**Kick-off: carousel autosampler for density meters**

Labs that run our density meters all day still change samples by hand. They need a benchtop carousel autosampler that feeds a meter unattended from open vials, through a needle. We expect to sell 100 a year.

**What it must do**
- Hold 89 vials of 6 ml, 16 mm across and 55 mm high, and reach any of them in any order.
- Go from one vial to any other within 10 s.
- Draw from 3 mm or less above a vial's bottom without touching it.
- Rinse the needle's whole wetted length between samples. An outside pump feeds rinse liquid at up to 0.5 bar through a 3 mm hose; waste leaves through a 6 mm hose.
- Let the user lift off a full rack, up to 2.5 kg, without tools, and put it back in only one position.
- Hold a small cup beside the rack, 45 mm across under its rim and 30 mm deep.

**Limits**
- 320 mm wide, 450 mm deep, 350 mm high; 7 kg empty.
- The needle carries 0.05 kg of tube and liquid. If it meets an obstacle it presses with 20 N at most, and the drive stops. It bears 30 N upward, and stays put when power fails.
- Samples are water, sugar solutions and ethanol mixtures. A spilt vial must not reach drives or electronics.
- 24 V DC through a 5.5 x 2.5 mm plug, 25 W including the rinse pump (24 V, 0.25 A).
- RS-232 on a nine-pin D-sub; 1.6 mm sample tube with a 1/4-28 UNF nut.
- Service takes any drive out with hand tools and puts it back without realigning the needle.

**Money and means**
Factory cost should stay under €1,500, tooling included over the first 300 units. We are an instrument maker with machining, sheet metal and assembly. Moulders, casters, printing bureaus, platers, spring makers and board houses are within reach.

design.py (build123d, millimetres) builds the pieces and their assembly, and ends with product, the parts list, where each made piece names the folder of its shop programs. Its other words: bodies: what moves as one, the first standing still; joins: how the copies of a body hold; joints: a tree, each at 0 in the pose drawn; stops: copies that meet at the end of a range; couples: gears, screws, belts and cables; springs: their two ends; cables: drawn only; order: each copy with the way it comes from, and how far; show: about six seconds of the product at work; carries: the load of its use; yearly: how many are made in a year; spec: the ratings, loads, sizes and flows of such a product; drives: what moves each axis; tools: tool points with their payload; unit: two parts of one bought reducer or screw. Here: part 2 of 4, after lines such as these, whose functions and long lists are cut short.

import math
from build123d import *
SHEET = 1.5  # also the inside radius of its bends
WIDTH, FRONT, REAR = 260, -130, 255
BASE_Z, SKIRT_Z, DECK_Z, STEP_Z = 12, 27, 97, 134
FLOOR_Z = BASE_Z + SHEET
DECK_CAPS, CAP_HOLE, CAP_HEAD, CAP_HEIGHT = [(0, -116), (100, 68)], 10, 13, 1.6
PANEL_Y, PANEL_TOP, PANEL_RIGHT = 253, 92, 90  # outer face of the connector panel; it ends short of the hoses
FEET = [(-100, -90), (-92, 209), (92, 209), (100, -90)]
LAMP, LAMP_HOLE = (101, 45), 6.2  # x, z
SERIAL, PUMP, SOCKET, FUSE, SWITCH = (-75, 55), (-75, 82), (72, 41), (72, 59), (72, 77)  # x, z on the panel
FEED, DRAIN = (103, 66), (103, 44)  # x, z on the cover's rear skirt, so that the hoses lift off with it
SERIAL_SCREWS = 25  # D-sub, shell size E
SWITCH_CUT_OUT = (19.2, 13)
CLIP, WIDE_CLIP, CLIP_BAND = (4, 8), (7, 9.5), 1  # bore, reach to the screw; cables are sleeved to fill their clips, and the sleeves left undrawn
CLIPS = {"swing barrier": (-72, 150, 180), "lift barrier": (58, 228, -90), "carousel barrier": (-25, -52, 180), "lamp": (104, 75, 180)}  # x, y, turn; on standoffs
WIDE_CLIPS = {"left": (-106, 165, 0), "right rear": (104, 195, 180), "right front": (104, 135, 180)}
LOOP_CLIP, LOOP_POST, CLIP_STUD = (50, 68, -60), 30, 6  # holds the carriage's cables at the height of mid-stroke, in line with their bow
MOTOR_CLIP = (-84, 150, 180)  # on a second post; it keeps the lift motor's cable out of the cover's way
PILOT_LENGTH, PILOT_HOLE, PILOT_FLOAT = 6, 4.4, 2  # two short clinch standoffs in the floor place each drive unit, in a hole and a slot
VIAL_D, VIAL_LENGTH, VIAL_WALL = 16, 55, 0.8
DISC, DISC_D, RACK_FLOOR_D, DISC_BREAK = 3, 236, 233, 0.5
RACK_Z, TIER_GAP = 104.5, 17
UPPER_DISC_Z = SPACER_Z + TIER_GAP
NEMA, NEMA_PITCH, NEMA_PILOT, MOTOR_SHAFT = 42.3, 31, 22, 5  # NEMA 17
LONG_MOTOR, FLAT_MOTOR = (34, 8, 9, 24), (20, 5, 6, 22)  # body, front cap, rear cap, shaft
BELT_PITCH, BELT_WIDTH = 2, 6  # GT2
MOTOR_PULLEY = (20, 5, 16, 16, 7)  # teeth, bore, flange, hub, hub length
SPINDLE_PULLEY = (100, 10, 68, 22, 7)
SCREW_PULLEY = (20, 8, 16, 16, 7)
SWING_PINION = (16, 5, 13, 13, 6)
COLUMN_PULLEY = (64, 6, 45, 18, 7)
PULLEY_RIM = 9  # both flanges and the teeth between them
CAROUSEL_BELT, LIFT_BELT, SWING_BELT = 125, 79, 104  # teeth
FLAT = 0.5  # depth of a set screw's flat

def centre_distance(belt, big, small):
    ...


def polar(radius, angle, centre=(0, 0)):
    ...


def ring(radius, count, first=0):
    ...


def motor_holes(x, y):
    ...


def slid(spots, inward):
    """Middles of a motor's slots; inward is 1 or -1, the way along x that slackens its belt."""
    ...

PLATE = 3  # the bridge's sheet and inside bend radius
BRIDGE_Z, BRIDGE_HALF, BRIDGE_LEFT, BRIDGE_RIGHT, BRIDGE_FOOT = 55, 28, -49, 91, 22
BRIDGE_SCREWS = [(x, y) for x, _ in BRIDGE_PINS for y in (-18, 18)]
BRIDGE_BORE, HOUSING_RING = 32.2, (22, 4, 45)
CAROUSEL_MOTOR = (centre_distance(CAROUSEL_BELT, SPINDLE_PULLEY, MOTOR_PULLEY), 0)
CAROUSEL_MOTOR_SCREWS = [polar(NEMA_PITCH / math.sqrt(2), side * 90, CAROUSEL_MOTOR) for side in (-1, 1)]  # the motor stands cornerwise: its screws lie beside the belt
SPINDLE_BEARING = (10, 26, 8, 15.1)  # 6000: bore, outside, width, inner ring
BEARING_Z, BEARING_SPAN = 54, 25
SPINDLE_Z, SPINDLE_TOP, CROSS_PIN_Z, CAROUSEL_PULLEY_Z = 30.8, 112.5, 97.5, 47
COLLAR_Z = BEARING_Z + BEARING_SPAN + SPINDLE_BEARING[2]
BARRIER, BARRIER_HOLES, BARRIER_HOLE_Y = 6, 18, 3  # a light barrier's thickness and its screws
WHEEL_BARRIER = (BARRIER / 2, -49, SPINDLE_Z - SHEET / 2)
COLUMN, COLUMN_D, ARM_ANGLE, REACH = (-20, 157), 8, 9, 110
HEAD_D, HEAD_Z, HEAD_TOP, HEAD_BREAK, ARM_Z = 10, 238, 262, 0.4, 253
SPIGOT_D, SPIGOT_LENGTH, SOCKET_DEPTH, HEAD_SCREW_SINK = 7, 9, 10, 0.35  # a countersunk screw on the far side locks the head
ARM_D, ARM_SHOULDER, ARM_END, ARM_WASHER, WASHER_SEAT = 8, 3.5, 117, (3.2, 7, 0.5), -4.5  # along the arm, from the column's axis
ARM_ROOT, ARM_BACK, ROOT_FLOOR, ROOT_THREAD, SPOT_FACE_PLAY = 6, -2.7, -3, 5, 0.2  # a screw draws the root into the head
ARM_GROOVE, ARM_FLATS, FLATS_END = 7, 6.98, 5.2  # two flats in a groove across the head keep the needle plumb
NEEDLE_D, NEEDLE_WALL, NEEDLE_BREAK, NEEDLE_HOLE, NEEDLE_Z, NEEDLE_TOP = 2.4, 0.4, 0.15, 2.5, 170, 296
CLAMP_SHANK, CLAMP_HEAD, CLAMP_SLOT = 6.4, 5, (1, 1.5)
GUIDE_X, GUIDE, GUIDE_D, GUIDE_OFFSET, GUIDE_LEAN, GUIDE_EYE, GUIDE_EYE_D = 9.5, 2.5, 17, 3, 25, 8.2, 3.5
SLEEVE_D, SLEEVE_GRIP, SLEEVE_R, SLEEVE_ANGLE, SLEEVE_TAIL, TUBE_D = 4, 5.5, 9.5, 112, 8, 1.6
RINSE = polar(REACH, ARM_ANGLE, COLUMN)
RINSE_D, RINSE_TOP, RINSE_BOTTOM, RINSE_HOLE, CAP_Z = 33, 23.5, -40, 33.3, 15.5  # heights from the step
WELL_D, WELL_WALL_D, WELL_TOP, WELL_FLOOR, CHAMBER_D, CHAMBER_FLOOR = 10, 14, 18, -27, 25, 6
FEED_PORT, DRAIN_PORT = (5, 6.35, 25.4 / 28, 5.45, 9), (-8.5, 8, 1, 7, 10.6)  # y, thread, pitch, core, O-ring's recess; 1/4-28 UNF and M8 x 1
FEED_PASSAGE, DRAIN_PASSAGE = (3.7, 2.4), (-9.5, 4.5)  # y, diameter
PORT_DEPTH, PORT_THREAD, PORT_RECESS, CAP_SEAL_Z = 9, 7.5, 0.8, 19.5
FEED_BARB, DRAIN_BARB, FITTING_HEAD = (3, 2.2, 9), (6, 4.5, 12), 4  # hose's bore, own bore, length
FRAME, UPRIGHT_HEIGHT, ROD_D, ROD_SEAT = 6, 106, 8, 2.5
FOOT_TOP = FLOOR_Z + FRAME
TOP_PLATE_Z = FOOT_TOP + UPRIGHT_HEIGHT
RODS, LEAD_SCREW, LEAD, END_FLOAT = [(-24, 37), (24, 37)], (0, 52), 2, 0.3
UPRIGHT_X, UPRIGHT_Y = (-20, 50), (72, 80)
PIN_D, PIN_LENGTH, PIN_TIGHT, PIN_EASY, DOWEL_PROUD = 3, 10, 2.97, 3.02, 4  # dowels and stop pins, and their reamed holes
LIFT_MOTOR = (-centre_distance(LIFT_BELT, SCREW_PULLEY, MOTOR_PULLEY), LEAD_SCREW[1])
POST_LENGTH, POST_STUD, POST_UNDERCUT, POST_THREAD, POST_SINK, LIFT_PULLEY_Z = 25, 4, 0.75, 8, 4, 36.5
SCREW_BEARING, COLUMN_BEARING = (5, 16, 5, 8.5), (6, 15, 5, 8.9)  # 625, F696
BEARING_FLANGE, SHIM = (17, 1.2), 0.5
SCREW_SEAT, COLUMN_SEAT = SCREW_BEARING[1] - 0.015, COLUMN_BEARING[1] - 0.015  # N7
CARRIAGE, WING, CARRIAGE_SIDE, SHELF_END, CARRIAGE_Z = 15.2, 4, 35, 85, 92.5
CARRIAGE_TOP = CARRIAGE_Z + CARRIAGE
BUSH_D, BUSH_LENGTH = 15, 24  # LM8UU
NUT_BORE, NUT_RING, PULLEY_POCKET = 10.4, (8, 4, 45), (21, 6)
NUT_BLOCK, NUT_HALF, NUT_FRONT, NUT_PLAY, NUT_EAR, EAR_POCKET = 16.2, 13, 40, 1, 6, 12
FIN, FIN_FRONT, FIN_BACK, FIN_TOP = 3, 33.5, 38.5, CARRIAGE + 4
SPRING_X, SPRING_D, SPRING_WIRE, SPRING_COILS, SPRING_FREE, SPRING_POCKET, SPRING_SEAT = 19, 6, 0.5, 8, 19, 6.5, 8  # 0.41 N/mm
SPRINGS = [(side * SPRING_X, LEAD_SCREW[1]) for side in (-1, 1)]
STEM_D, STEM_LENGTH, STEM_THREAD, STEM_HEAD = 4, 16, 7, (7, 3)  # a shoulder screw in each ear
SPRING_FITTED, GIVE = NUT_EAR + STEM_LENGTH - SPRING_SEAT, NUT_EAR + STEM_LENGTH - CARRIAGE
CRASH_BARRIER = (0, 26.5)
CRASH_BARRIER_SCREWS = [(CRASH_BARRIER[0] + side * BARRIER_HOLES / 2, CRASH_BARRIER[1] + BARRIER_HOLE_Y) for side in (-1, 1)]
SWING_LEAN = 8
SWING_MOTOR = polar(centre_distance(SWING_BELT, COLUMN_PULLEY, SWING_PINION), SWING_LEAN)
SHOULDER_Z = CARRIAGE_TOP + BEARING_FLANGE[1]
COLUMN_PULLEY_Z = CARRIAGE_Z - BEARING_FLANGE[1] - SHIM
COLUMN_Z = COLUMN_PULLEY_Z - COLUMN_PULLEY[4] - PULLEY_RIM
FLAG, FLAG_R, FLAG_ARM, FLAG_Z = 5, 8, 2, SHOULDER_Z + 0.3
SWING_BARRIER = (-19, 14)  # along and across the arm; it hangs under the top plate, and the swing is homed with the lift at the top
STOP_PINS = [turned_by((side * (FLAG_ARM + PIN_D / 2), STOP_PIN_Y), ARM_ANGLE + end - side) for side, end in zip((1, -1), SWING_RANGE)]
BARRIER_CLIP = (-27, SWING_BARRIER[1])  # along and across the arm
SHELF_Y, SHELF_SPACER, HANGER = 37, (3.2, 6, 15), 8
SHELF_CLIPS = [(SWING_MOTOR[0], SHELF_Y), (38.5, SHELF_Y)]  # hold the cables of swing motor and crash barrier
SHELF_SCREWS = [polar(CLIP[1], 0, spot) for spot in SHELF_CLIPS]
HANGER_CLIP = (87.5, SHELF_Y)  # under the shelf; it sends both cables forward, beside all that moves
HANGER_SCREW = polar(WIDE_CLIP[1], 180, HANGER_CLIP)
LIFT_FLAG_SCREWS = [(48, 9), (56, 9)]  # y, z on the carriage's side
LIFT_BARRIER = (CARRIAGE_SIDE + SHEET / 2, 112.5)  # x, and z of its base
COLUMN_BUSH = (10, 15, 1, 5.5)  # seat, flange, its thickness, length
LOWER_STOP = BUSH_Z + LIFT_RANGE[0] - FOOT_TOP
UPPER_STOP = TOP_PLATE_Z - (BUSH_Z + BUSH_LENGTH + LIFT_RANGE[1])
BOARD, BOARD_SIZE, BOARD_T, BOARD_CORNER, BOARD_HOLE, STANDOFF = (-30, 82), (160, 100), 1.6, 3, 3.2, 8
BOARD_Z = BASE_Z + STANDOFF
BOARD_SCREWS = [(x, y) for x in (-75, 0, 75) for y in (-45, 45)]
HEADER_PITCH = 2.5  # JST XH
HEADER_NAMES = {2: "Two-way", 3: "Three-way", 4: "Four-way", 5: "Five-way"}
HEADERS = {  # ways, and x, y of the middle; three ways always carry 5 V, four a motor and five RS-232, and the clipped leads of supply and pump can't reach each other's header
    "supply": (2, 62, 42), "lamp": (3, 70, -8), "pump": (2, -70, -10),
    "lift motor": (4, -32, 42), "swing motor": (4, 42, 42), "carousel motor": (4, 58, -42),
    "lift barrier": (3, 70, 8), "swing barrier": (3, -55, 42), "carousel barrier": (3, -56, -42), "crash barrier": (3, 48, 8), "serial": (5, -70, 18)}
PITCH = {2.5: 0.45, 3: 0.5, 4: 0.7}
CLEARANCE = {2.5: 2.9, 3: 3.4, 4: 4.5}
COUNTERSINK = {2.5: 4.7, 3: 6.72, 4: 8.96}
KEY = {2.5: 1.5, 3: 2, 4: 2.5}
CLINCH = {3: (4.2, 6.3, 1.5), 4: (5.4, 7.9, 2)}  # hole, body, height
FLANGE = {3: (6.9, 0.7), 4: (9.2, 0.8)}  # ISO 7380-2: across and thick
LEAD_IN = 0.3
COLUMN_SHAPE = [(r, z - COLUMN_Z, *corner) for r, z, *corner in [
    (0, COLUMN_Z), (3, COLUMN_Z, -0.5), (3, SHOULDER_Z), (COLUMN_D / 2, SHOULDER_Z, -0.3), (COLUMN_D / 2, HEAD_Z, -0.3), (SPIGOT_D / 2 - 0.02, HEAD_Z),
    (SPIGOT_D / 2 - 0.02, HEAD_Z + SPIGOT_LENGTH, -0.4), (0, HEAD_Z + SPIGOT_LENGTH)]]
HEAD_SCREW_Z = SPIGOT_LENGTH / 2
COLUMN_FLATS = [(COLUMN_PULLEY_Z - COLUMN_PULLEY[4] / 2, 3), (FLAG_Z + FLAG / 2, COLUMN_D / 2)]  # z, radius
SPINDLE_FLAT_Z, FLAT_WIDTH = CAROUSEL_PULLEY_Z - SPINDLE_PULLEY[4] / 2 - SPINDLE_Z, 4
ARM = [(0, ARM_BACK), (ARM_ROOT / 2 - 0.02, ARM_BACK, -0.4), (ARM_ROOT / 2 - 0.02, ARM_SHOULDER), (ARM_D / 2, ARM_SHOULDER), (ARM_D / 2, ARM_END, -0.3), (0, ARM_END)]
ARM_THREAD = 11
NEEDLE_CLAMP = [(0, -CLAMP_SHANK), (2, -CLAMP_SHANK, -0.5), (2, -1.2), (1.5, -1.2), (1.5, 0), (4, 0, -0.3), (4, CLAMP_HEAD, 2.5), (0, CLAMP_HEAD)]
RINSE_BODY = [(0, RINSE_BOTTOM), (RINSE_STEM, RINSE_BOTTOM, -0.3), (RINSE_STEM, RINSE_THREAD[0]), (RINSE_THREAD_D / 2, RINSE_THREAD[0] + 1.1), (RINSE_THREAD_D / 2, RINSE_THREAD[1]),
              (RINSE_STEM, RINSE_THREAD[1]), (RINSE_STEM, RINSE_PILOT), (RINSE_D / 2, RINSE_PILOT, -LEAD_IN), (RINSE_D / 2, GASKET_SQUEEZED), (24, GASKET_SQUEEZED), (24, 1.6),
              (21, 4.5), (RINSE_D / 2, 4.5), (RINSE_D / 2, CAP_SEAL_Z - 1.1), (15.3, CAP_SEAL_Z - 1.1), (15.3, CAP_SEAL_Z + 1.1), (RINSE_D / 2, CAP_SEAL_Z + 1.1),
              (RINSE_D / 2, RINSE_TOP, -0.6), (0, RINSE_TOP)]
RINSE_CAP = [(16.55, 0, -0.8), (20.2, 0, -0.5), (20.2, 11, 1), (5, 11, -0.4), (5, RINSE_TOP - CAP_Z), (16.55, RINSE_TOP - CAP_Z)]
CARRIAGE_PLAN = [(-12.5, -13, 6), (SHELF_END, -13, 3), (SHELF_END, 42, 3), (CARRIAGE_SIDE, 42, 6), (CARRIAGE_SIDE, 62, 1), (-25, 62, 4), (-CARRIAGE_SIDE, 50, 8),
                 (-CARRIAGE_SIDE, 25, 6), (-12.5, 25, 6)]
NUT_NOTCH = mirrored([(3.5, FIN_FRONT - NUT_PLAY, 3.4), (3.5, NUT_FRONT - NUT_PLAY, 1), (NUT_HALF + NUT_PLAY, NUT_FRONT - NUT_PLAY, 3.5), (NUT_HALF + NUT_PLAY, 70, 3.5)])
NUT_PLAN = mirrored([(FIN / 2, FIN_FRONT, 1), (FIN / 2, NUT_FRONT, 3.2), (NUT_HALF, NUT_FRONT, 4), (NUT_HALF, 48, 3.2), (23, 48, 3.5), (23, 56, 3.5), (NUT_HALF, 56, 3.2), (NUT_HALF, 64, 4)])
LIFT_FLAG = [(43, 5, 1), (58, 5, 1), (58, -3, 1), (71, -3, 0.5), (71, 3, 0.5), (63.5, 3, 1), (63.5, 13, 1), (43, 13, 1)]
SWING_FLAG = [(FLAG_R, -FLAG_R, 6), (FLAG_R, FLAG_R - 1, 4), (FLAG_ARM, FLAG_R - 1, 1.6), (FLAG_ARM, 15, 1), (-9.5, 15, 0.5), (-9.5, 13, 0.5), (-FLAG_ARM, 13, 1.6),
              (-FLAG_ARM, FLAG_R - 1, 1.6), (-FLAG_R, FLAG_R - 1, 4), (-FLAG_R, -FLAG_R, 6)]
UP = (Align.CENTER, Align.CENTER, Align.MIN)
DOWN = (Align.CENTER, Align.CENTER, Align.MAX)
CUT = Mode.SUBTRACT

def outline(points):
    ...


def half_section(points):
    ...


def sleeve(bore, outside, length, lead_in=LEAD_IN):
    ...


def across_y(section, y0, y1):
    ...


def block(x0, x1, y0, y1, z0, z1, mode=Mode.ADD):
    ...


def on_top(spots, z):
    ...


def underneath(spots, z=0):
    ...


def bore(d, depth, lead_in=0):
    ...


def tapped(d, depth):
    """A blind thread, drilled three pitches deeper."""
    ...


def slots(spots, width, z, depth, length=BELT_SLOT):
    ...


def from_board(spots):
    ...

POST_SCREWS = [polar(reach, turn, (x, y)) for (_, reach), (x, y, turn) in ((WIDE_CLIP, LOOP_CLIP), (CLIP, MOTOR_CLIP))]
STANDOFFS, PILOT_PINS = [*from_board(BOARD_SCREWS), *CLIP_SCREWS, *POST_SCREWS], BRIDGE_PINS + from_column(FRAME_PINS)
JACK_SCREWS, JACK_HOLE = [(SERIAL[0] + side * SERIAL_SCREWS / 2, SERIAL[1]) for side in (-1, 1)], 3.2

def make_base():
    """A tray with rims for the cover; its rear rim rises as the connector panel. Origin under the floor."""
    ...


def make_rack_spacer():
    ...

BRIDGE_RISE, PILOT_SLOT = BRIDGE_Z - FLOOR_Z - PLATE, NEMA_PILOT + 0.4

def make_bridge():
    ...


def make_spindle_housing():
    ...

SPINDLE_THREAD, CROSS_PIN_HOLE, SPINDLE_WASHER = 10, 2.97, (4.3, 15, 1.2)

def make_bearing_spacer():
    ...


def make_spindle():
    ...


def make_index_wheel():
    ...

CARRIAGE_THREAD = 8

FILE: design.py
def make_carriage():
    with BuildPart() as carriage:
        extrude(outline(CARRIAGE_PLAN), CARRIAGE, dir=(0, 0, 1))
        block(CARRIAGE_SIDE, SHELF_END, -20, 50, WING, CARRIAGE, CUT)  # the swing motor's shelf
        extrude(outline(NUT_NOTCH), CARRIAGE, dir=(0, 0, 1), mode=CUT)
        slots([LEAD_SCREW], EAR_POCKET, 0, NUT_EAR, 2 * SPRING_X)
        with on_top(SPRINGS, CARRIAGE):
            bore(SPRING_POCKET, CARRIAGE - SPRING_SEAT)
            bore(CLEARANCE[STEM_D], CARRIAGE)
        with on_top(RODS, CARRIAGE):
            bore(BUSH_D, CARRIAGE, LEAD_IN)
        with Locations((0, 0, CARRIAGE), Location((0, 0, 0), (180, 0, 0))):
            bore(COLUMN_SEAT, CARRIAGE, LEAD_IN)
        with on_top(STOP_PINS, CARRIAGE):
            bore(PIN_TIGHT, CARRIAGE)
        with on_top(CRASH_BARRIER_SCREWS, CARRIAGE):
            tapped(3, CARRIAGE_THREAD)
        with on_top([*SHELF_SCREWS, HANGER_SCREW], WING):
            bore(3, WING)
        with Locations(*[Location((CARRIAGE_SIDE, y, z), (0, 90, 0)) for y, z in LIFT_FLAG_SCREWS]):
            tapped(3, CARRIAGE_THREAD)
        slots(slid([SWING_MOTOR], -1), PILOT_SLOT, 0, WING)
        slots(slid(motor_holes(*SWING_MOTOR), -1), CLEARANCE[3], 0, WING)
    return carriage.part


def make_nut_block():
    """Carries the lead nut; the carriage rests on its two ears, and its fin stands in the crash barrier."""
    with BuildPart() as nut:
        extrude(outline(NUT_PLAN), FIN_TOP, dir=(0, 0, 1))
        block(-30, 30, FIN_BACK, 70, NUT_BLOCK, FIN_TOP, CUT)
        for side in (-1, 1):
            block(side * NUT_HALF, side * 30, NUT_FRONT, 70, NUT_EAR, NUT_BLOCK, CUT)
        with on_top([LEAD_SCREW], NUT_BLOCK):
            bore(NUT_BORE, NUT_BLOCK, LEAD_IN)
            with PolarLocations(*NUT_RING):
                bore(3, NUT_BLOCK)
        with underneath([LEAD_SCREW]):
            bore(*PULLEY_POCKET)
        with underneath(SPRINGS):
            bore(3, NUT_EAR)
    return nut.part


def make_carriage_spring():
    with BuildPart() as spring:
        Cylinder(SPRING_D / 2, SPRING_FITTED, align=UP)
        Cylinder(SPRING_D / 2 - SPRING_WIRE, SPRING_FITTED, align=UP, mode=CUT)
    return spring.part


STOP_D, STOP_BORE = 14, ROD_D + 0.3


def make_lower_stop():
    with BuildPart() as stop:
        revolve(half_section(sleeve(STOP_BORE, STOP_D, LOWER_STOP)), Axis.Z)
    return stop.part


def make_upper_stop():
    with BuildPart() as stop:
        revolve(half_section(sleeve(STOP_BORE, STOP_D, UPPER_STOP)), Axis.Z)
    return stop.part


def make_lift_flag():
    with BuildPart() as flag:
        extrude(outline(LIFT_FLAG), SHEET, dir=(0, 0, 1))
        with on_top(LIFT_FLAG_SCREWS, SHEET):
            bore(CLEARANCE[3], SHEET)
    return flag.part


FLAG_BORE = COLUMN_D + 0.03


def make_swing_flag():
    with BuildPart() as flag:
        extrude(outline(SWING_FLAG), FLAG, dir=(0, 0, 1))
        with on_top([(0, 0)], FLAG):
            bore(FLAG_BORE, FLAG, LEAD_IN)
        with Locations(Location((-FLAG_R, 0, FLAG / 2), (0, -90, 0))):
            bore(3, FLAG_R)
    return flag.part


# ================================================================ column, arm and needle
def make_column():
    with BuildPart() as column:
        revolve(half_section(COLUMN_SHAPE), Axis.Z)
        for z, r in COLUMN_FLATS:  # for the set screws of pulley and flag
            block(-r, FLAT - r, -r, r, z - COLUMN_Z - FLAT_WIDTH / 2, z - COLUMN_Z + FLAT_WIDTH / 2, CUT)
        with Locations(Location((0, SPIGOT_D / 2, HEAD_Z + HEAD_SCREW_Z - COLUMN_Z), (-90, 0, 0))):
            bore(2.5, SPIGOT_D)
    return column.part


HEAD_COUNTERSINK = COUNTERSINK[2.5] + 2 * HEAD_SCREW_SINK


def make_column_head():
    high, arm = HEAD_TOP - HEAD_Z, ARM_Z - HEAD_Z
    with BuildPart() as head:
        Cylinder(HEAD_D / 2, high, align=UP)
        chamfer(head.edges().filter_by(GeomType.CIRCLE), HEAD_BREAK)
        with underneath([(0, 0)]):
            bore(SPIGOT_D, SOCKET_DEPTH, LEAD_IN)
        block(ARM_SHOULDER, HEAD_D, -HEAD_D, HEAD_D, arm - ARM_GROOVE / 2, arm + ARM_GROOVE / 2, CUT)
        with Locations(Location((ARM_SHOULDER, 0, arm), (0, 90, 0))):
            bore(ARM_ROOT, ARM_SHOULDER - ROOT_FLOOR)
            bore(CLEARANCE[3], HEAD_D)
        with Locations(Location((WASHER_SEAT, 0, arm), (0, -90, 0))):
            Cylinder((ARM_WASHER[1] + SPOT_FACE_PLAY) / 2, HEAD_D, align=UP, mode=CUT)
        with Locations(Location((0, HEAD_D / 2, HEAD_SCREW_Z), (-90, 0, 0))):
            bore(CLEARANCE[2.5], HEAD_D / 2, (HEAD_COUNTERSINK - CLEARANCE[2.5]) / 2)
    return head.part


def make_arm():
    """Along z from the column's axis; +x is up. It is knurled under the guide ring."""
    with BuildPart() as arm:
        revolve(half_section(ARM), Axis.Z)
        for side in (-1, 1):
            block(side * ARM_FLATS / 2, side * ARM_D, -ARM_D, ARM_D, ARM_SHOULDER, FLATS_END, CUT)
        with on_top([(0, 0)], ARM_END):
            tapped(4, ARM_THREAD)
        with underneath([(0, 0)], ARM_BACK):
            tapped(3, ROOT_THREAD)
        with Locations(Location((ARM_D / 2, 0, REACH), (0, 90, 0))):
            bore(NEEDLE_HOLE, ARM_D)
    return arm.part


def make_needle_clamp():
    wide, deep = CLAMP_SLOT
    with BuildPart() as clamp:
        revolve(half_section(NEEDLE_CLAMP), Axis.Z)
        with on_top([(0, 0)], CLAMP_HEAD):
            Box(ARM_D, wide, deep, align=DOWN, mode=CUT)
    return clamp.part


GUIDE_BORE = ARM_D - 0.08


def make_guide_ring():
    with BuildPart() as guide:
        Cylinder(GUIDE_D / 2, GUIDE, align=UP)
        chamfer(guide.edges().filter_by(GeomType.CIRCLE), LEAD_IN)
        with on_top([(-GUIDE_OFFSET, 0)], GUIDE):
            bore(GUIDE_BORE, GUIDE)
        with on_top([(GUIDE_EYE - GUIDE_OFFSET, 0)], GUIDE):
            bore(GUIDE_EYE_D, GUIDE)
    return guide.part


def make_needle():
    with BuildPart() as needle:
        Cylinder(NEEDLE_D / 2, NEEDLE_TOP - NEEDLE_Z, align=UP)
        fillet(needle.edges().filter_by(GeomType.CIRCLE), NEEDLE_BREAK)
        Cylinder(NEEDLE_D / 2 - NEEDLE_WALL, NEEDLE_TOP - NEEDLE_Z, align=UP, mode=CUT)
    return needle.part


# ================================================================ rinse port
def make_rinse_body():
    """Liquid rises in the well, spills into the ring chamber and drains from there."""
    with BuildPart() as body:
        revolve(half_section(RINSE_BODY), Axis.Z)
        revolve(half_section([(0, WELL_FLOOR), (WELL_D / 2, WELL_FLOOR), (WELL_D / 2, WELL_TOP), (WELL_WALL_D / 2, WELL_TOP), (WELL_WALL_D / 2, CHAMBER_FLOOR),
                              (CHAMBER_D / 2, CHAMBER_FLOOR), (CHAMBER_D / 2, RINSE_TOP), (0, RINSE_TOP)]), Axis.Z, mode=CUT)
        for y, d, _, core, recess in (FEED_PORT, DRAIN_PORT):
            with underneath([(0, y)], RINSE_BOTTOM):
                bore(recess, PORT_RECESS)
                bore(d, PORT_THREAD)
                bore(core, PORT_DEPTH)
        for (y, d), top in ((FEED_PASSAGE, WELL_FLOOR), (DRAIN_PASSAGE, CHAMBER_FLOOR)):
            with underneath([(0, y)], RINSE_BOTTOM):
                bore(d, top - RINSE_BOTTOM)
    return body.part


def make_rinse_cap():
    with BuildPart() as cap:
        revolve(half_section(RINSE_CAP), Axis.Z)
    return cap.part


def make_control_board():
    with BuildPart() as board:
        with BuildSketch():
            RectangleRounded(*BOARD_SIZE, BOARD_CORNER)
            with Locations(*BOARD_SCREWS):
                Circle(BOARD_HOLE / 2, mode=CUT)
        extrude(amount=BOARD_T)
    return board.part


# ================================================================ bought: fasteners
def hexagon(flats, z0, z1, mode=Mode.ADD):
    with BuildSketch(Plane.XY.offset(z0)) as flat:
        RegularPolygon(flats / 2, 6, major_radius=False)
    extrude(flat.sketch, z1 - z0, mode=mode)


def shank(d, length):
    return [(0, -length), (d / 2, -length, -0.12 * d)]


def make_button_screw(d, length):
    head, high = 1.9 * d, 0.55 * d
    with BuildPart() as screw:
        revolve(half_section([*shank(d, length), (d / 2, 0), (head / 2, 0), (head / 2, 0.15 * high), (0.36 * head, 0.7 * high, 0.6 * d), (0.22 * head, high), (0, high)]), Axis.Z)
        hexagon(KEY[d], 0.4 * high, high, CUT)
    return screw.part


def make_flanged_screw(d, length):
    (flange, thick), head, high = FLANGE[d], 1.75 * d, 0.55 * d
    with BuildPart() as screw:
        revolve(half_section([*shank(d, length), (d / 2, 0), (flange / 2, 0), (flange / 2, thick, 0.3), (head / 2, thick), (0.33 * head, high, 1), (0, high)]), Axis.Z)
        hexagon(KEY[d], 0.4 * high, high, CUT)
    return screw.part


def make_cap_screw(d, length):
    head = 1.5 * d + 1
    with BuildPart() as screw:
        revolve(half_section([*shank(d, length), (d / 2, 0), (head / 2, 0), (head / 2, d, -0.1 * d), (0, d)]), Axis.Z)
        hexagon(KEY[d] + 0.5, 0.45 * d, d, CUT)
    return screw.part


def make_shoulder_screw():
    head, high = STEM_HEAD
    with BuildPart() as screw:
        revolve(half_section([*shank(3, STEM_THREAD), (1.5, 0), (STEM_D / 2, 0), (STEM_D / 2, STEM_LENGTH), (head / 2, STEM_LENGTH), (head / 2, STEM_LENGTH + high, -0.3),
                              (0, STEM_LENGTH + high)]), Axis.Z)
        hexagon(KEY[3], STEM_LENGTH + high / 2, STEM_LENGTH + high, CUT)
    return screw.part


def make_post(length, stud, thread):
    """A hexagon standoff M3; its stud points to -z."""
    flats, neck = 5.5, 1.5 - 0.65 * PITCH[3]
    with BuildPart() as post:
        Cylinder(0.59 * flats, length, align=UP)
        chamfer(post.edges().filter_by(GeomType.CIRCLE), 0.08 * flats)
        with BuildSketch():
            RegularPolygon(flats / 2, 6, major_radius=False, rotation=30)
        extrude(amount=length, mode=Mode.INTERSECT)
        revolve(half_section([(0, -stud), (1.5, -stud, -0.3), (1.5, -POST_UNDERCUT), (neck, -POST_UNDERCUT), (neck, 0), (0, 0)]), Axis.Z)
        with on_top([(0, 0)], length):
            bore(3, thread)
    return post.part


def make_countersunk_screw(d, length):
    with BuildPart() as screw:
        revolve(half_section([*shank(d, length), (d / 2, (d - COUNTERSINK[d]) / 2), (COUNTERSINK[d] / 2, 0), (0, 0)]), Axis.Z)
        hexagon(KEY[d], -0.44 * d, 0, CUT)
    return screw.part


def make_set_screw(d, length):
    with BuildPart() as screw:
        revolve(half_section([*shank(d, length), (d / 2, 0), (0, 0)]), Axis.Z)
        hexagon(d / 2, -0.39 * length, 0, CUT)
    return screw.part


def make_dowel(d, length):
    with BuildPart() as dowel:
        Cylinder(d / 2, length, align=UP)
        chamfer(dowel.edges().filter_by(GeomType.CIRCLE), 0.1 * d)
    return dowel.part


def make_washer(hole, outside, thickness):
    with BuildPart() as washer:
        Cylinder(outside / 2, thickness, align=UP)
        Cylinder(hole / 2, thickness, align=UP, mode=CUT)
    return washer.part


def make_clinch_nut(d):
    hole, body, high = CLINCH[d]
    with BuildPart() as nut:
        revolve(half_section([(d / 2, -0.9), (hole / 2, -0.9), (hole / 2, 0), (body / 2, 0), (body / 2, high), (d / 2, high)]), Axis.Z)
    return nut.part


def make_panel_nut(d, flats, high):
    with BuildPart() as nut:
        hexagon(flats, 0, high)
        Cylinder(d / 2, high, align=UP, mode=CUT)
    return nut.part


def make_shaft_circlip(groove, lug, width, gap):
    """DIN 471, 1 thick."""
    inner, across = groove / 2, gap / 2 + 1.6
    with BuildPart() as clip:
        with BuildSketch():
            with Locations((0, 0.2 * width)):
                Circle(inner + 0.8 * width)
            with Locations((-across, -0.6 * inner), (across, -0.6 * inner)):
                Rectangle(3.2, inner + lug, align=(Align.CENTER, Align.MAX))
            Circle(inner + lug, mode=Mode.INTERSECT)
            Circle(inner, mode=CUT)
            Rectangle(gap, inner + 2 * lug, align=(Align.CENTER, Align.MAX), mode=CUT)
            down = math.sqrt((inner + lug - 1.6) ** 2 - across ** 2)
            with Locations((-across, -down), (across, -down)):
                Circle(0.75, mode=CUT)
        extrude(amount=1)
    return clip.part


def make_bore_circlip():
    """DIN 472, 26 x 1.2."""
    with BuildPart() as clip:
        with BuildSketch():
            Circle(13.6)
            with Locations((0, -0.5)):
                Circle(11.4, mode=CUT)
            with Locations((0, -13.6)):
                Rectangle(14, 9.4)
            Circle(13.6, mode=Mode.INTERSECT)
            Rectangle(5.3, 14, align=(Align.CENTER, Align.MAX), mode=CUT)
            with Locations((-4.7, -10.6), (4.7, -10.6)):
                Circle(1, mode=CUT)
        extrude(amount=1.2)
    return clip.part


def make_o_ring(inside, cord):
    with BuildPart() as seal:
        Torus((inside + cord) / 2, cord / 2)
    return seal.part


def make_foot():
    with BuildPart() as foot:
        revolve(half_section([(2.15, 0), (10, 0), (8.5, -BASE_Z, 1.2), (4.5, -BASE_Z), (4.5, -3.4), (2.15, -3.4)]), Axis.Z)
    return foot.part


def make_deck_cap():
    """Its four fingers snap behind the sheet."""
    r = CAP_HOLE / 2 - 0.05
    with BuildPart() as cap:
        with BuildSketch(Plane.XZ):
            with BuildLine():
                Polyline((0, CAP_HEIGHT), (0, 0), (r - 1, 0), (r - 1, -9), (r - 0.5, -9), (r + 0.45, -SHEET - 0.6), (r, -SHEET), (r, 0), (CAP_HEAD / 2, 0), (CAP_HEAD / 2, 0.6))
                TangentArc((0, CAP_HEIGHT), (CAP_HEAD / 2, 0.6), tangent=(1, 0))
            make_face()
        revolve(axis=Axis.Z)
        with Locations((0, 0, -0.8)):
            with PolarLocations(r, 4):
                Box(r, 1.4, 9, align=DOWN, mode=CUT)
    return cap.part

def make_cable_clip(size):
    hole, reach = size
    r = hole / 2 + CLIP_BAND
    with BuildPart() as clip:
        with BuildSketch(Plane.XZ):
            Rectangle(reach + 4, 2 * CLIP_BAND, align=(Align.MIN, Align.MIN))
            with Locations((0, r)):
                Circle(r)
                Circle(hole / 2, mode=CUT)
        extrude(amount=4, both=True)
        with underneath([(reach, 0)]):
            bore(CLEARANCE[3], 2 * CLIP_BAND)
    return clip.part


# ================================================================ bought: bearings and drive parts
def make_inner_ring(bearing):
    hole, _, width, shoulder = bearing
    return make_washer(hole, shoulder, width)


def make_outer_ring(bearing, flange=None):
    _, outside, width, shoulder = bearing
    rim = [(outside / 2, width - flange[1]), (flange[0] / 2, width - flange[1]), (flange[0] / 2, width)] if flange else [(outside / 2, width, -0.3)]
    with BuildPart() as outer:
        revolve(half_section([(shoulder / 2 + 0.05, 0), (outside / 2, 0, -0.3), *rim, (shoulder / 2 + 0.05, width)]), Axis.Z)
    return outer.part


def make_ball_bush():
    r, a, b = BUSH_D / 2, (BUSH_LENGTH - CARRIAGE) / 2, (BUSH_LENGTH + CARRIAGE) / 2
    with BuildPart() as bush:
        revolve(half_section([(4.02, 0), (r, 0, -0.3), (r, a - 1.1), (7.15, a - 1.1), (7.15, a), (r, a), (r, b), (7.15, b), (7.15, b + 1.1), (r, b + 1.1), (r, BUSH_LENGTH, -0.3), (4.02, BUSH_LENGTH)]), Axis.Z)
    return bush.part


def make_column_bush():
    seat, flange, thick, length = COLUMN_BUSH
    with BuildPart() as bush:
        revolve(half_section([(4.03, thick - length), (seat / 2, thick - length, -0.4), (seat / 2, 0), (flange / 2, 0), (flange / 2, thick), (4.03, thick, -0.3)]), Axis.Z)
    return bush.part


ROD_LENGTH = UPRIGHT_HEIGHT + 2 * ROD_SEAT


def make_guide_rod():
    with BuildPart() as rod:
        Cylinder(ROD_D / 2, ROD_LENGTH, align=UP)
        chamfer(rod.edges().filter_by(GeomType.CIRCLE), 0.5)
        with Locations((0, 0, ROD_LENGTH), Location((0, 0, 0), (180, 0, 0))):
            bore(3, 9)
    return rod.part


def make_lead_screw():
    """Tr8 x 2 with a journal at each end and a flat for the pulley. Origin at the lower shoulder."""
    journal, flat_z = SCREW_BEARING[2], LIFT_PULLEY_Z - SCREW_PULLEY[4] / 2 - FOOT_TOP
    shoulder, top = UPRIGHT_HEIGHT - END_FLOAT, UPRIGHT_HEIGHT + journal
    with BuildPart() as screw:
        revolve(half_section([(0, -journal), (2.5, -journal, -0.3), (2.5, 0), (4, 0, -0.3), (4, shoulder, -0.3), (2.5, shoulder), (2.5, top, -0.3), (0, top)]), Axis.Z)
        block(-4, 4, 4 - FLAT, 4, flat_z - FLAT_WIDTH / 2, flat_z + FLAT_WIDTH / 2, CUT)
    return screw.part


NUT_FLANGE = 3.5


def make_lead_nut():
    with BuildPart() as nut:
        revolve(half_section([(4.04, -10), (5.1, -10, -0.3), (5.1, 0), (11, 0), (11, NUT_FLANGE), (5.1, NUT_FLANGE), (5.1, 5), (4.04, 5)]), Axis.Z)
        with underneath(ring(*NUT_RING)):
            bore(CLEARANCE[3], NUT_FLANGE)
    return nut.part


def motor_slice(top, length):
    extrude(Plane.XY.offset(top) * outline([(a * NEMA / 2, b * NEMA / 2, -4.5) for a, b in ((-1, -1), (1, -1), (1, 1), (-1, 1))]), length, dir=(0, 0, -1))


def make_motor_caps(motor):
    """Flange on z = 0, shaft toward +z, leads toward -y."""
    length, front, rear, _ = motor
    with BuildPart() as caps:
        motor_slice(0, front)
        motor_slice(rear - length, rear)
        Cylinder(NEMA_PILOT / 2, 2, align=UP)
        with on_top([(0, 0)], 2):
            bore(MOTOR_SHAFT + 0.1, front + 1)
        with on_top(motor_holes(0, 0), 0):
            bore(3, 4.5)
    return caps.part


def make_motor_stator(motor):
    length, front, rear, _ = motor
    with BuildPart() as stator:
        motor_slice(-front, length - front - rear)
    return stator.part


def make_motor_shaft(motor):
    _, front, _, tip = motor
    r = MOTOR_SHAFT / 2
    with BuildPart() as shaft:
        revolve(half_section([(0, 1.05 - front), (r, 1.05 - front), (r, tip, -0.3), (0, tip)]), Axis.Z)
        block(-r, r, r - FLAT, r, tip - 15, tip, CUT)
    return shaft.part


def make_pulley(pulley):
    """The hub's end lies on z = 0; set screws go in from +y, on the flat, and from +x."""
    teeth, hole, flange, hub, hub_length = pulley
    r = teeth * BELT_PITCH / (2 * math.pi) - 0.254
    groove = outline([(0.3, 0.65), (-0.75, 0.56, 0.5), (-0.75, -0.56, 0.5), (0.3, -0.65)])
    with BuildPart() as wheel:
        Cylinder(hub / 2, hub_length, align=UP)
        with Locations((0, 0, hub_length), (0, 0, hub_length + PULLEY_RIM - 1)):
            Cylinder(flange / 2, 1, align=UP)
        with Locations(Location((hub / 2, 0, hub_length / 2), (0, 90, 0)), Location((0, hub / 2, hub_length / 2), (-90, 0, 0))):
            bore(3, hub / 2)
        with BuildSketch(Plane.XY.offset(hub_length + 1)):
            Circle(r)
            with PolarLocations(r, teeth):
                add(groove, mode=CUT)
        extrude(amount=PULLEY_RIM - 2)
        with underneath([(0, 0)]):
            bore(hole, hub_length + PULLEY_RIM)
    return wheel.part


def make_belt(teeth, big, small, turn=0):
    """Round the first pulley at the origin and the second on +x; a tooth lies in the first one's groove at 180 + turn degrees."""
    span = centre_distance(teeth, big, small)
    r1, r2 = (p[0] * BELT_PITCH / (2 * math.pi) for p in (big, small))
    lean = math.asin((r1 - r2) / span)
    run, wrap = span * math.cos(lean), r2 * (math.pi - 2 * lean)
    first = (2 * run + wrap + r1 * (math.pi / 2 + lean - math.radians(turn))) % BELT_PITCH

    def point(s, h):
        s %= teeth * BELT_PITCH
        if s < run:
            return (r1 + h) * math.sin(lean) + s * math.cos(lean), (r1 + h) * math.cos(lean) - s * math.sin(lean)
        if s < run + wrap:
            return polar(r2 + h, 90 - math.degrees(lean + (s - run) / r2), (span, 0))
        if s < 2 * run + wrap:
            x, y = point(2 * run + wrap - s - 1e-9, h)
            return x, -y
        return polar(r1 + h, math.degrees(lean - (s - 2 * run - wrap) / r1) - 90)

    tooth = [(-0.68, -0.254), (-0.48, -0.73), (-0.22, -0.96), (0.22, -0.96), (0.48, -0.73), (0.68, -0.254)]
    back = 0.376
    a, b = point(0, back), point(run, back)
    with BuildPart() as belt:
        with BuildSketch():
            with BuildLine():
                Line(a, b)
                ThreePointArc(b, (span + r2 + back, 0), (b[0], -b[1]))
                Line((b[0], -b[1]), (a[0], -a[1]))
                ThreePointArc((a[0], -a[1]), (-r1 - back, 0), a)
            make_face()
            Polygon(*[point(first + k * BELT_PITCH + s, h) for k in range(teeth) for s, h in tooth][::-1], align=None, mode=CUT)
        extrude(amount=BELT_WIDTH / 2, both=True)
    return belt.part


# ================================================================ bought: electrics
def make_light_barrier():
    """Lies on z = 0; the slot opens toward +y and the cable leaves at the origin's side."""
    with BuildPart() as barrier:
        extrude(outline([(-12, 0, 2), (12, 0, 2), (12, 6, 2), (6.7, 6), (6.7, 12), (3, 12), (3, 6), (-3, 6), (-3, 12), (-6.7, 12), (-6.7, 6), (-12, 6, 2)]), BARRIER, dir=(0, 0, 1))
        with underneath([(side * BARRIER_HOLES / 2, BARRIER_HOLE_Y) for side in (-1, 1)]):
            bore(3.2, BARRIER)
    return barrier.part


def make_header(ways):
    half = (ways - 1) * HEADER_PITCH / 2 + 2.45
    with BuildPart() as header:
        block(-half, half, -2.9, 2.9, 0, 7)
        block(0.8 - half, half - 0.8, -2.1, 2.1, 2, 7, CUT)
        block(-0.8, 0.8, -2.9, -2.1, 3, 7, CUT)  # keyway
    return header.part


PLUG_Z, PLUG_HEIGHT = 2, 7.8


def make_plug(ways):
    half = (ways - 1) * HEADER_PITCH / 2 + 1.65
    with BuildPart() as plug:
        block(-half, half, -2.12, 2.12, 0, PLUG_HEIGHT)  # tight in its header
        block(-0.7, 0.7, -2.8, -2.1, 1.2, PLUG_HEIGHT)  # key
        block(-half - 0.8, half + 0.8, -2.1, 2.1, PLUG_HEIGHT - 1, PLUG_HEIGHT)
    return plug.part


def make_supply_socket():
    with BuildPart() as socket:
        revolve(half_section([(0, -14), (6, -14), (6, 0), (6.9, 0), (6.9, 2, -0.5), (3.15, 2), (3.15, -8), (1.25, -8), (1.25, 1, 0.7), (0, 1)]), Axis.Z)
        with Locations((0, 0, -14), (0, 4, -14)):
            Box(2.2, 0.4, 4.5, align=DOWN)
    return socket.part


def make_pump_socket():
    """M8, coding A."""
    with BuildPart() as socket:
        revolve(half_section([(0, -12), (5, -12, -0.4), (5, 0), (6.5, 0), (6.5, 3, -0.4), (4, 3), (4, -4), (2.7, -4), (2.7, 2.5), (0, 2.5)]), Axis.Z)
        with on_top(ring(1.7, 3, 30), 2.5):
            bore(1, 6)
        with on_top(ring(1.7, 3, 30), -12):
            Cylinder(0.7, 3, align=DOWN)
    return socket.part


def make_fuse_holder():
    with BuildPart() as holder:
        revolve(half_section([(0, -22), (5, -22), (5, -10), (6, -10), (6, 0), (7.3, 0), (7.3, 2.5, -0.4), (5.5, 2.5), (5.5, 6, -0.6), (0, 6)]), Axis.Z)
        with on_top([(0, 0)], 6):
            Box(8, 1.2, 1.5, align=DOWN, mode=CUT)
        with Locations((0, -2.5, -22), (0, 2.5, -22)):
            Box(2.8, 0.5, 5, align=DOWN)
    return holder.part


def make_power_switch():
    wide, high = SWITCH_CUT_OUT
    with BuildPart() as switch:
        Box(21, 15, 2, align=UP)
        fillet(switch.edges().filter_by(Axis.Z), 1)
        Box(wide - 0.3, high - 0.3, 12.5, align=DOWN)
        for side in (-1, 1):  # snap wedges
            across_y(outline([(side * (wide / 2 - 0.2), -SHEET), (side * (wide / 2 + 0.5), -SHEET - 0.05), (side * (wide / 2 - 0.2), -8)]), -2.8, 2.8)
        across_y(outline([(-8.3, 2), (8.3, 2), (7.8, 5), (0, 2.5)]), -5.5, 5.5)
        with Locations((0, 0, -12.5), (7, 0, -12.5)):
            Box(0.8, 4.8, 7.5, align=DOWN)
    return switch.part


def make_serial_socket():
    with BuildPart() as socket:
        Box(30.8, 12.5, 1, align=UP)
        fillet(socket.edges().filter_by(Axis.Z), 1)
        extrude(outline([(-7.2, -3.95, 2), (7.2, -3.95, 2), (8.6, 3.95, 2), (-8.6, 3.95, 2)]), 7, dir=(0, 0, 1))
        Box(19.2, 10.8, 4.5, align=DOWN)
        block(-6.5, 6.5, -2.4, 2.4, -8, -4.5)  # solder cups
        with on_top([(2.77 * (k - 2), 1.42) for k in range(5)] + [(2.77 * (k - 1.5), -1.42) for k in range(4)], 7):
            bore(1.1, 5)
        with on_top([(side * SERIAL_SCREWS / 2, 0) for side in (-1, 1)], 1):
            bore(3.1, 1)
    return socket.part


def make_jack_screw():
    with BuildPart() as screw:
        hexagon(4.8, 0, 5)
        Cylinder(1.5, 5, align=DOWN)
        with on_top([(0, 0)], 5):
            bore(2.85, 4)
    return screw.part


LAMP_LENGTH, LAMP_TAIL, LAMP_PLUG = 12, (4.4, 5, 1.6), 11  # tail: diameter, length and the flat that keys its plug


def make_lamp_bezel():
    d, length, flat = LAMP_TAIL
    end = -LAMP_LENGTH - length
    with BuildPart() as bezel:
        revolve(half_section([(0, end), (d / 2, end, -0.3), (d / 2, -LAMP_LENGTH), (3, -LAMP_LENGTH, -0.3), (3, 0), (3.8, 0), (3.8, 1.5, -0.6), (2.6, 1.5), (2, 0.5), (2, -2), (0, -2)]), Axis.Z)
        block(flat, d, -d, d, end, -LAMP_LENGTH, CUT)
    return bezel.part


def make_lamp_plug():
    d, length, flat = LAMP_TAIL
    with BuildPart() as plug:
        Cylinder(3.5, LAMP_PLUG, align=DOWN)
        bore(d - 0.03, length + 0.5)
        block(flat, d / 2, -d / 2, d / 2, -length - 0.5, 0)
    return plug.part


def make_lamp_lens():
    with BuildPart() as lens:
        revolve(half_section([(0, -2), (2, -2), (2, 2.2, 1.7), (0, 2.2)]), Axis.Z)
    return lens.part


# ================================================================ bought: fluid parts
def make_vial():
    r = VIAL_D / 2
    with BuildPart() as vial:
        revolve(half_section([(0, 0), (r, 0, -0.6), (r, VIAL_LENGTH), (r - VIAL_WALL, VIAL_LENGTH), (r - VIAL_WALL, 1), (0, 1)]), Axis.Z)
    return vial.part


SLEEVE_BEND = polar(SLEEVE_R, SLEEVE_ANGLE, (-SLEEVE_R, 0))
SLEEVE_END = polar(SLEEVE_TAIL, SLEEVE_ANGLE + 90, SLEEVE_BEND)


def make_sleeve():
    """Origin at the needle's top. Its bore of 1.3 is drawn as tube and needle stretch it."""
    with BuildPart() as hose:
        with BuildLine(Plane.XZ) as path:
            CenterArc((-SLEEVE_R, 0), SLEEVE_R, 0, SLEEVE_ANGLE)
            Line(SLEEVE_BEND, SLEEVE_END)
        with BuildSketch():
            Circle(SLEEVE_D / 2)
            Circle(TUBE_D / 2, mode=CUT)
        sweep(path=path.wire())
        Cylinder(SLEEVE_D / 2, SLEEVE_GRIP, align=DOWN)
        bore(NEEDLE_D - 0.15, SLEEVE_GRIP)
    return hose.part


FITTING_STUD, BULKHEAD_HEAD, BULKHEAD_THREAD = 6, 3, 7


def barb(size, start, way):
    hose, passage, length = size
    r, ridge, tip = hose / 2, start + way * length / 2, start + way * length
    return [(r + 0.1, start), (r + 0.1, ridge), (r + 0.5, ridge), (r, tip), (passage / 2, tip)]


def make_hose_fitting(d, flats, size):
    """Its hexagon squeezes an O-ring into the port's recess."""
    with BuildPart() as fitting:
        hexagon(flats, 0, FITTING_HEAD)
        revolve(half_section([(size[1] / 2, -FITTING_STUD), (d / 2, -FITTING_STUD, -0.5), (d / 2, FITTING_HEAD), *barb(size, FITTING_HEAD, 1)]), Axis.Z)
        Cylinder(size[1] / 2, FITTING_HEAD, align=UP, mode=CUT)
    return fitting.part


def make_bulkhead(d, flats, size, narrowest):
    with BuildPart() as union:
        revolve(half_section([*barb(size, -BULKHEAD_THREAD, -1)[::-1], (d / 2, -BULKHEAD_THREAD, -0.5), (d / 2, BULKHEAD_HEAD), *barb(size, BULKHEAD_HEAD, 1)]), Axis.Z)
        hexagon(flats, 0, BULKHEAD_HEAD)
        Cylinder(narrowest / 2, BULKHEAD_HEAD, align=UP, mode=CUT)
    return union.part


def make_tube_nut():
    """1/4-28 UNF, for the measuring cell."""
    r = FEED_PORT[1] / 2
    with BuildPart() as nut:
        revolve(half_section([(TUBE_D / 2, 0), (4.5, 0, -0.5), (4.5, 8, -0.5), (r, 8), (r, 18, -0.5), (TUBE_D / 2, 18)]), Axis.Z)
    return nut.part


# ================================================================ places
FLIP = Rot(180, 0, 0)
AT_COLUMN = Pos(*COLUMN)
AT_ARM = AT_COLUMN * Rot(0, 0, ARM_ANGLE)
ALONG_ARM = AT_ARM * Pos(0, 0, ARM_Z) * Plane(origin=(0, 0, 0), x_dir=(0, 0, 1), z_dir=(1, 0, 0)).location
AT_GUIDE = ALONG_ARM * Pos(0, 0, GUIDE_X) * Rot(0, 0, -GUIDE_LEAN)
AT_RINSE = Pos(*RINSE, STEP_Z)
AT_LAMP = Location((LAMP[0], FRONT, LAMP[1]), (90, 0, 0))
AT_CAROUSEL_MOTOR = Pos(*CAROUSEL_MOTOR, BRIDGE_Z) * FLIP * Rot(0, 0, -45)
AT_LIFT_MOTOR = AT_COLUMN * Pos(*LIFT_MOTOR, FOOT_TOP + POST_LENGTH) * Rot(0, 180, 0)
AT_SWING_MOTOR = AT_COLUMN * Pos(*SWING_MOTOR, CARRIAGE_Z + WING) * FLIP
AT_LEAD_SCREW = AT_COLUMN * Pos(*LEAD_SCREW)
SWING_PHASE = ARM_ANGLE - SWING_LEAN
AT_LIFT_ROTOR = AT_LIFT_MOTOR * Rot(0, 0, 180 / MOTOR_PULLEY[0])  # the rotors stand with their pulleys in mesh
AT_SWING_ROTOR = AT_SWING_MOTOR * Rot(0, 0, -SWING_LEAN - SWING_PHASE * COLUMN_PULLEY[0] / SWING_PINION[0])
AT_PULLEYS = [  # hub up
    (AT_CAROUSEL_MOTOR * Pos(0, 0, BRIDGE_Z - CAROUSEL_PULLEY_Z), MOTOR_PULLEY, 5),
    (AT_LIFT_ROTOR * Pos(0, 0, FOOT_TOP + POST_LENGTH - LIFT_PULLEY_Z), MOTOR_PULLEY, 5),
    (Pos(0, 0, CAROUSEL_PULLEY_Z) * Rot(0, 0, 90) * FLIP, SPINDLE_PULLEY, 5),
    (AT_COLUMN * Pos(0, 0, COLUMN_PULLEY_Z) * Rot(0, 0, ARM_ANGLE - 90) * FLIP, COLUMN_PULLEY, 5),
    (AT_LEAD_SCREW * Pos(0, 0, LIFT_PULLEY_Z) * Rot(0, 180, 0), SCREW_PULLEY, 4),
    (AT_SWING_ROTOR * Pos(0, 0, CARRIAGE_Z + WING - COLUMN_Z - SWING_PINION[4] - PULLEY_RIM), SWING_PINION, 4)]
AT_BARRIERS = [
    Plane(origin=WHEEL_BARRIER, x_dir=(0, 0, 1), z_dir=(-1, 0, 0)).location,
    AT_COLUMN * Plane(origin=(LIFT_BARRIER[0], UPRIGHT_Y[0], LIFT_BARRIER[1]), x_dir=(-1, 0, 0), z_dir=(0, -1, 0)).location,
    AT_ARM * Pos(*SWING_BARRIER, TOP_PLATE_Z) * Rot(0, 0, 90) * FLIP,
    AT_COLUMN * Pos(*CRASH_BARRIER, CARRIAGE_TOP)]
AT_CLIPS = {name: Pos(x, y, BOARD_Z) * Rot(0, 0, turn) for name, (x, y, turn) in CLIPS.items()} | {
    "top plate": AT_ARM * Pos(*BARRIER_CLIP, TOP_PLATE_Z) * Rot(0, 0, -90) * FLIP,
    **{name: AT_COLUMN * Pos(*spot, CARRIAGE_Z + WING + SHELF_SPACER[2]) for name, spot in zip(("swing motor", "crash barrier"), SHELF_CLIPS)},
    "lift motor": Pos(*MOTOR_CLIP[:2], BOARD_Z + LOOP_POST) * Rot(0, 0, MOTOR_CLIP[2])}
AT_WIDE_CLIPS = {name: Pos(x, y, BOARD_Z) * Rot(0, 0, turn) for name, (x, y, turn) in WIDE_CLIPS.items()} | {
    "loop": Pos(*LOOP_CLIP[:2], BOARD_Z + LOOP_POST) * Rot(0, 0, LOOP_CLIP[2]), "hanger": AT_COLUMN * Pos(*HANGER_CLIP, CARRIAGE_Z - HANGER) * Rot(0, 180, 0)}
AT_FEED, AT_DRAIN = (Location((x, REAR, z), (-90, 0, 0)) for x, z in (FEED, DRAIN))
AT_FEED_PORT, AT_DRAIN_PORT = (AT_RINSE * Pos(0, port[0], RINSE_BOTTOM) * FLIP for port in (FEED_PORT, DRAIN_PORT))
TUBE_NUT = (-78, 268, 4.5)


def on_panel(spot, depth=0):
    return Location((spot[0], PANEL_Y - depth, spot[1]), (-90, 0, 0))


def clip_at(name):
    return (AT_CLIPS[name], *CLIP) if name in AT_CLIPS else (AT_WIDE_CLIPS[name], *WIDE_CLIP)


def clip_screw(name):
    place, _, reach = clip_at(name)
    return place * Pos(reach, 0, 2 * CLIP_BAND)


def pulley_screws(length):
    return [place * Pos(0, 0, pulley[4] / 2) * turn * Pos(0, 0, pulley[1] / 2 - flat + length)
            for place, pulley, size in AT_PULLEYS if size == length for turn, flat in ((Rot(-90, 0, 0), FLAT), (Rot(0, 90, 0), 0))]


def belt_z(hub_z, pulley):
    return hub_z - pulley[4] - PULLEY_RIM / 2


def headers(ways):
    return [Pos(BOARD[0] + x, BOARD[1] + y, BOARD_Z + BOARD_T) for count, x, y in HEADERS.values() if count == ways]


if __name__ == "__main__":
    button_3x5, button_3x6, button_3x10, button_3x20 = (make_button_screw(3, length) for length in (5, 6, 10, 20))
    button_4x8, button_4x10, nut_3 = make_button_screw(4, 8), make_button_screw(4, 10), make_panel_nut(3, 5.5, 2.4)
    sunk_3x8, sunk_3x10, sunk_3x12 = (make_countersunk_screw(3, length) for length in (8, 10, 12))
    clinch_3, clinch_4, foot, vial, deck_cap = make_clinch_nut(3), make_clinch_nut(4), make_foot(), make_vial(), make_deck_cap()
    standoff, barrier, jack_screw, socket_nut = make_washer(3, CLINCH[3][0], STANDOFF), make_light_barrier(), make_jack_screw(), make_panel_nut(12, 14, 2)
    clip, wide_clip, shelf_spacer, pilot_pin = make_cable_clip(CLIP), make_cable_clip(WIDE_CLIP), make_washer(*SHELF_SPACER), make_washer(3, CLINCH[3][0], PILOT_LENGTH)
    caps, stator, shaft, motor_pulley = make_motor_caps(LONG_MOTOR), make_motor_stator(LONG_MOTOR), make_motor_shaft(LONG_MOTOR), make_pulley(MOTOR_PULLEY)
    spindle_inner, spindle_outer, spindle_washer = make_inner_ring(SPINDLE_BEARING), make_outer_ring(SPINDLE_BEARING), make_washer(*SPINDLE_WASHER)
    screw_inner, screw_outer = make_inner_ring(SCREW_BEARING), make_outer_ring(SCREW_BEARING)
    column_inner, column_outer = make_inner_ring(COLUMN_BEARING), make_outer_ring(COLUMN_BEARING, BEARING_FLANGE)
    rod, bush, bush_clip, post = make_guide_rod(), make_ball_bush(), make_shaft_circlip(14.3, 3.6, 2.2, 3.3), make_post(POST_LENGTH, POST_STUD, POST_THREAD)
    lower_stop, upper_stop, pin, spacer = make_lower_stop(), make_upper_stop(), make_dowel(PIN_D, PIN_LENGTH), make_rack_spacer()
    spring, shoulder_screw, upright_screw, rack_screw = make_carriage_spring(), make_shoulder_screw(), make_countersunk_screw(4, 14), make_countersunk_screw(2.5, 10)
    long_grub, short_grub, cap_3x6, cap_3x8, cap_4x10 = make_set_screw(3, 5), make_set_screw(3, 4), make_cap_screw(3, 6), make_cap_screw(3, 8), make_cap_screw(4, 10)
    flanged_3x5, flanged_4x8, loop_post = make_flanged_screw(3, 5), make_flanged_screw(4, 8), make_post(LOOP_POST, CLIP_STUD, CLIP_STUD)
    header, plug = {n: make_header(n) for n in HEADER_NAMES}, {n: make_plug(n) for n in HEADER_NAMES}
    long_motors = (AT_CAROUSEL_MOTOR, AT_LIFT_MOTOR)
    spindle_seats = (Pos(0, 0, BEARING_Z), Pos(0, 0, BEARING_Z + BEARING_SPAN))
    screw_seats = (AT_LEAD_SCREW * Pos(0, 0, FOOT_TOP - SCREW_BEARING[2]), AT_LEAD_SCREW * Pos(0, 0, TOP_PLATE_Z))
    column_seats = (AT_COLUMN * Pos(0, 0, CARRIAGE_Z + COLUMN_BEARING[2] - BEARING_FLANGE[1]) * FLIP, AT_COLUMN * Pos(0, 0, SHOULDER_Z - COLUMN_BEARING[2]))
    frame_faces = (Pos(0, 0, FLOOR_Z) * FLIP, Pos(0, 0, TOP_PLATE_Z + FRAME))
    rack_faces = (Pos(0, 0, RACK_Z) * FLIP, Pos(0, 0, UPPER_DISC_Z + DISC))

    assembly = Compound(children=[
        Pos(0, 0, BASE_Z) * make_base(),  # Base-1
        *[Pos(x, y, FLOOR_Z) * clinch_4 for x, y in FEET],  # Foot nut
        *[Pos(x, y, BASE_Z) * foot for x, y in FEET],  # Foot
        *[Pos(x, y, BASE_Z - 3.4) * FLIP * button_4x8 for x, y in FEET],  # Foot screw
        *[Pos(x, y, BASE_Z) * standoff for x, y in STANDOFFS],  # Standoff
        *[Pos(x, y, BASE_Z) * pilot_pin for x, y in PILOT_PINS],  # Pilot pin
        *[Pos(x, y, BOARD_Z) * loop_post for x, y in POST_SCREWS],  # Loop post
        *[place * clip for place in AT_CLIPS.values()],  # Cable clip
        *[place * wide_clip for place in AT_WIDE_CLIPS.values()],  # Wide clip
        *[clip_screw(name) * button_3x6 for name in [*CLIPS, *WIDE_CLIPS, "loop", "top plate", "hanger", "lift motor"]],  # Clip screw
        on_panel(SOCKET) * make_supply_socket(),  # Supply socket-1
        on_panel(FUSE) * make_fuse_holder(),  # Fuse holder-1
        *[on_panel(spot, SHEET + 2) * socket_nut for spot in (SOCKET, FUSE)],  # Panel nut
        on_panel(SWITCH) * make_power_switch(),  # Power switch-1
        on_panel(SERIAL) * make_serial_socket(),  # Serial socket-1
        *[on_panel(spot, -1) * jack_screw for spot in JACK_SCREWS],  # Jack screw
        *[on_panel(spot, SHEET + 2.4) * Rot(0, 0, 90) * nut_3 for spot in JACK_SCREWS],  # Jack nut
        on_panel(PUMP) * make_pump_socket(),  # Pump socket-1
        on_panel(PUMP, SHEET + 2) * make_panel_nut(10, 12, 2),  # Pump nut-1

        Pos(*BOARD, BOARD_Z) * make_control_board(),  # Control board-1
        *[Pos(x, y, BOARD_Z + BOARD_T) * button_3x6 for x, y in from_board(BOARD_SCREWS)],  # Board screw
        *[place * header[2] for place in headers(2)],  # Two-way header
        *[place * header[3] for place in headers(3)],  # Three-way header
        *[place * header[4] for place in headers(4)],  # Four-way header
        *[place * header[5] for place in headers(5)],  # Five-way header
        *[place * Pos(0, 0, PLUG_Z) * plug[2] for place in headers(2)],  # Two-way plug
        *[place * Pos(0, 0, PLUG_Z) * plug[3] for place in headers(3)],  # Three-way plug
        *[place * Pos(0, 0, PLUG_Z) * plug[4] for place in headers(4)],  # Four-way plug
        *[place * Pos(0, 0, PLUG_Z) * plug[5] for place in headers(5)],  # Five-way plug

        *[place * caps for place in long_motors],  # Motor case
        *[place * stator for place in long_motors],  # Motor stator
        *[place * shaft for place in (AT_CAROUSEL_MOTOR, AT_LIFT_ROTOR)],  # Motor shaft
        AT_SWING_MOTOR * make_motor_caps(FLAT_MOTOR),  # Swing motor case-1
        AT_SWING_MOTOR * make_motor_stator(FLAT_MOTOR),  # Swing motor stator-1
        AT_SWING_ROTOR * make_motor_shaft(FLAT_MOTOR),  # Swing motor shaft-1
        *[place * motor_pulley for place, _, _ in AT_PULLEYS[:2]],  # Motor pulley
        AT_PULLEYS[2][0] * make_pulley(SPINDLE_PULLEY),  # Spindle pulley-1
        AT_PULLEYS[3][0] * make_pulley(COLUMN_PULLEY),  # Column pulley-1
        AT_PULLEYS[4][0] * make_pulley(SCREW_PULLEY),  # Lead screw pulley-1
        AT_PULLEYS[5][0] * make_pulley(SWING_PINION),  # Swing motor pulley-1
        *[place * long_grub for place in pulley_screws(5)],  # Long set screw
        *[place * short_grub for place in pulley_screws(4)],  # Short set screw
        *[place * barrier for place in AT_BARRIERS],  # Light barrier
        *[place * Pos(side * BARRIER_HOLES / 2, BARRIER_HOLE_Y, BARRIER) * button_3x10 for place in AT_BARRIERS for side in (-1, 1)],  # Barrier screw

        Pos(0, 0, FLOOR_Z) * make_bridge(),  # Bridge-1
        *[Pos(x, y, FLOOR_Z + PLATE) * clinch_4 for x, y in BRIDGE_SCREWS],  # Bridge nut
        *[Pos(x, y, BASE_Z) * FLIP * flanged_4x8 for x, y in BRIDGE_SCREWS],  # Bridge screw
        Pos(0, 0, BRIDGE_Z) * make_spindle_housing(),  # Spindle housing-1
        *[Pos(x, y, BRIDGE_Z - PLATE) * FLIP * cap_4x10 for x, y in ring(*HOUSING_RING)],  # Housing screw
        *[place * spindle_inner for place in spindle_seats],  # Spindle bearing inner
        *[place * spindle_outer for place in spindle_seats],  # Spindle bearing outer
        Pos(0, 0, BEARING_Z + SPINDLE_BEARING[2]) * make_bearing_spacer(),  # Bearing spacer-1
        Pos(0, 0, COLLAR_Z) * make_bore_circlip(),  # Housing circlip-1
        Pos(0, 0, SPINDLE_Z) * make_spindle(),  # Spindle-1
        Pos(0, 0, BEARING_Z - 1) * make_shaft_circlip(9.6, 3.3, 1.8, 2.4),  # Spindle circlip-1
        Location((-7, 0, CROSS_PIN_Z), (0, 90, 0)) * make_dowel(3, 14),  # Cross pin-1
        *[Pos(x, y, BRIDGE_Z - PLATE) * FLIP * cap_3x6 for x, y in CAROUSEL_MOTOR_SCREWS],  # Carousel motor screw
        Pos(0, 0, belt_z(CAROUSEL_PULLEY_Z, SPINDLE_PULLEY)) * make_belt(CAROUSEL_BELT, SPINDLE_PULLEY, MOTOR_PULLEY),  # Carousel belt-1
        Pos(0, 0, SPINDLE_Z - SHEET) * make_index_wheel(),  # Index wheel-1
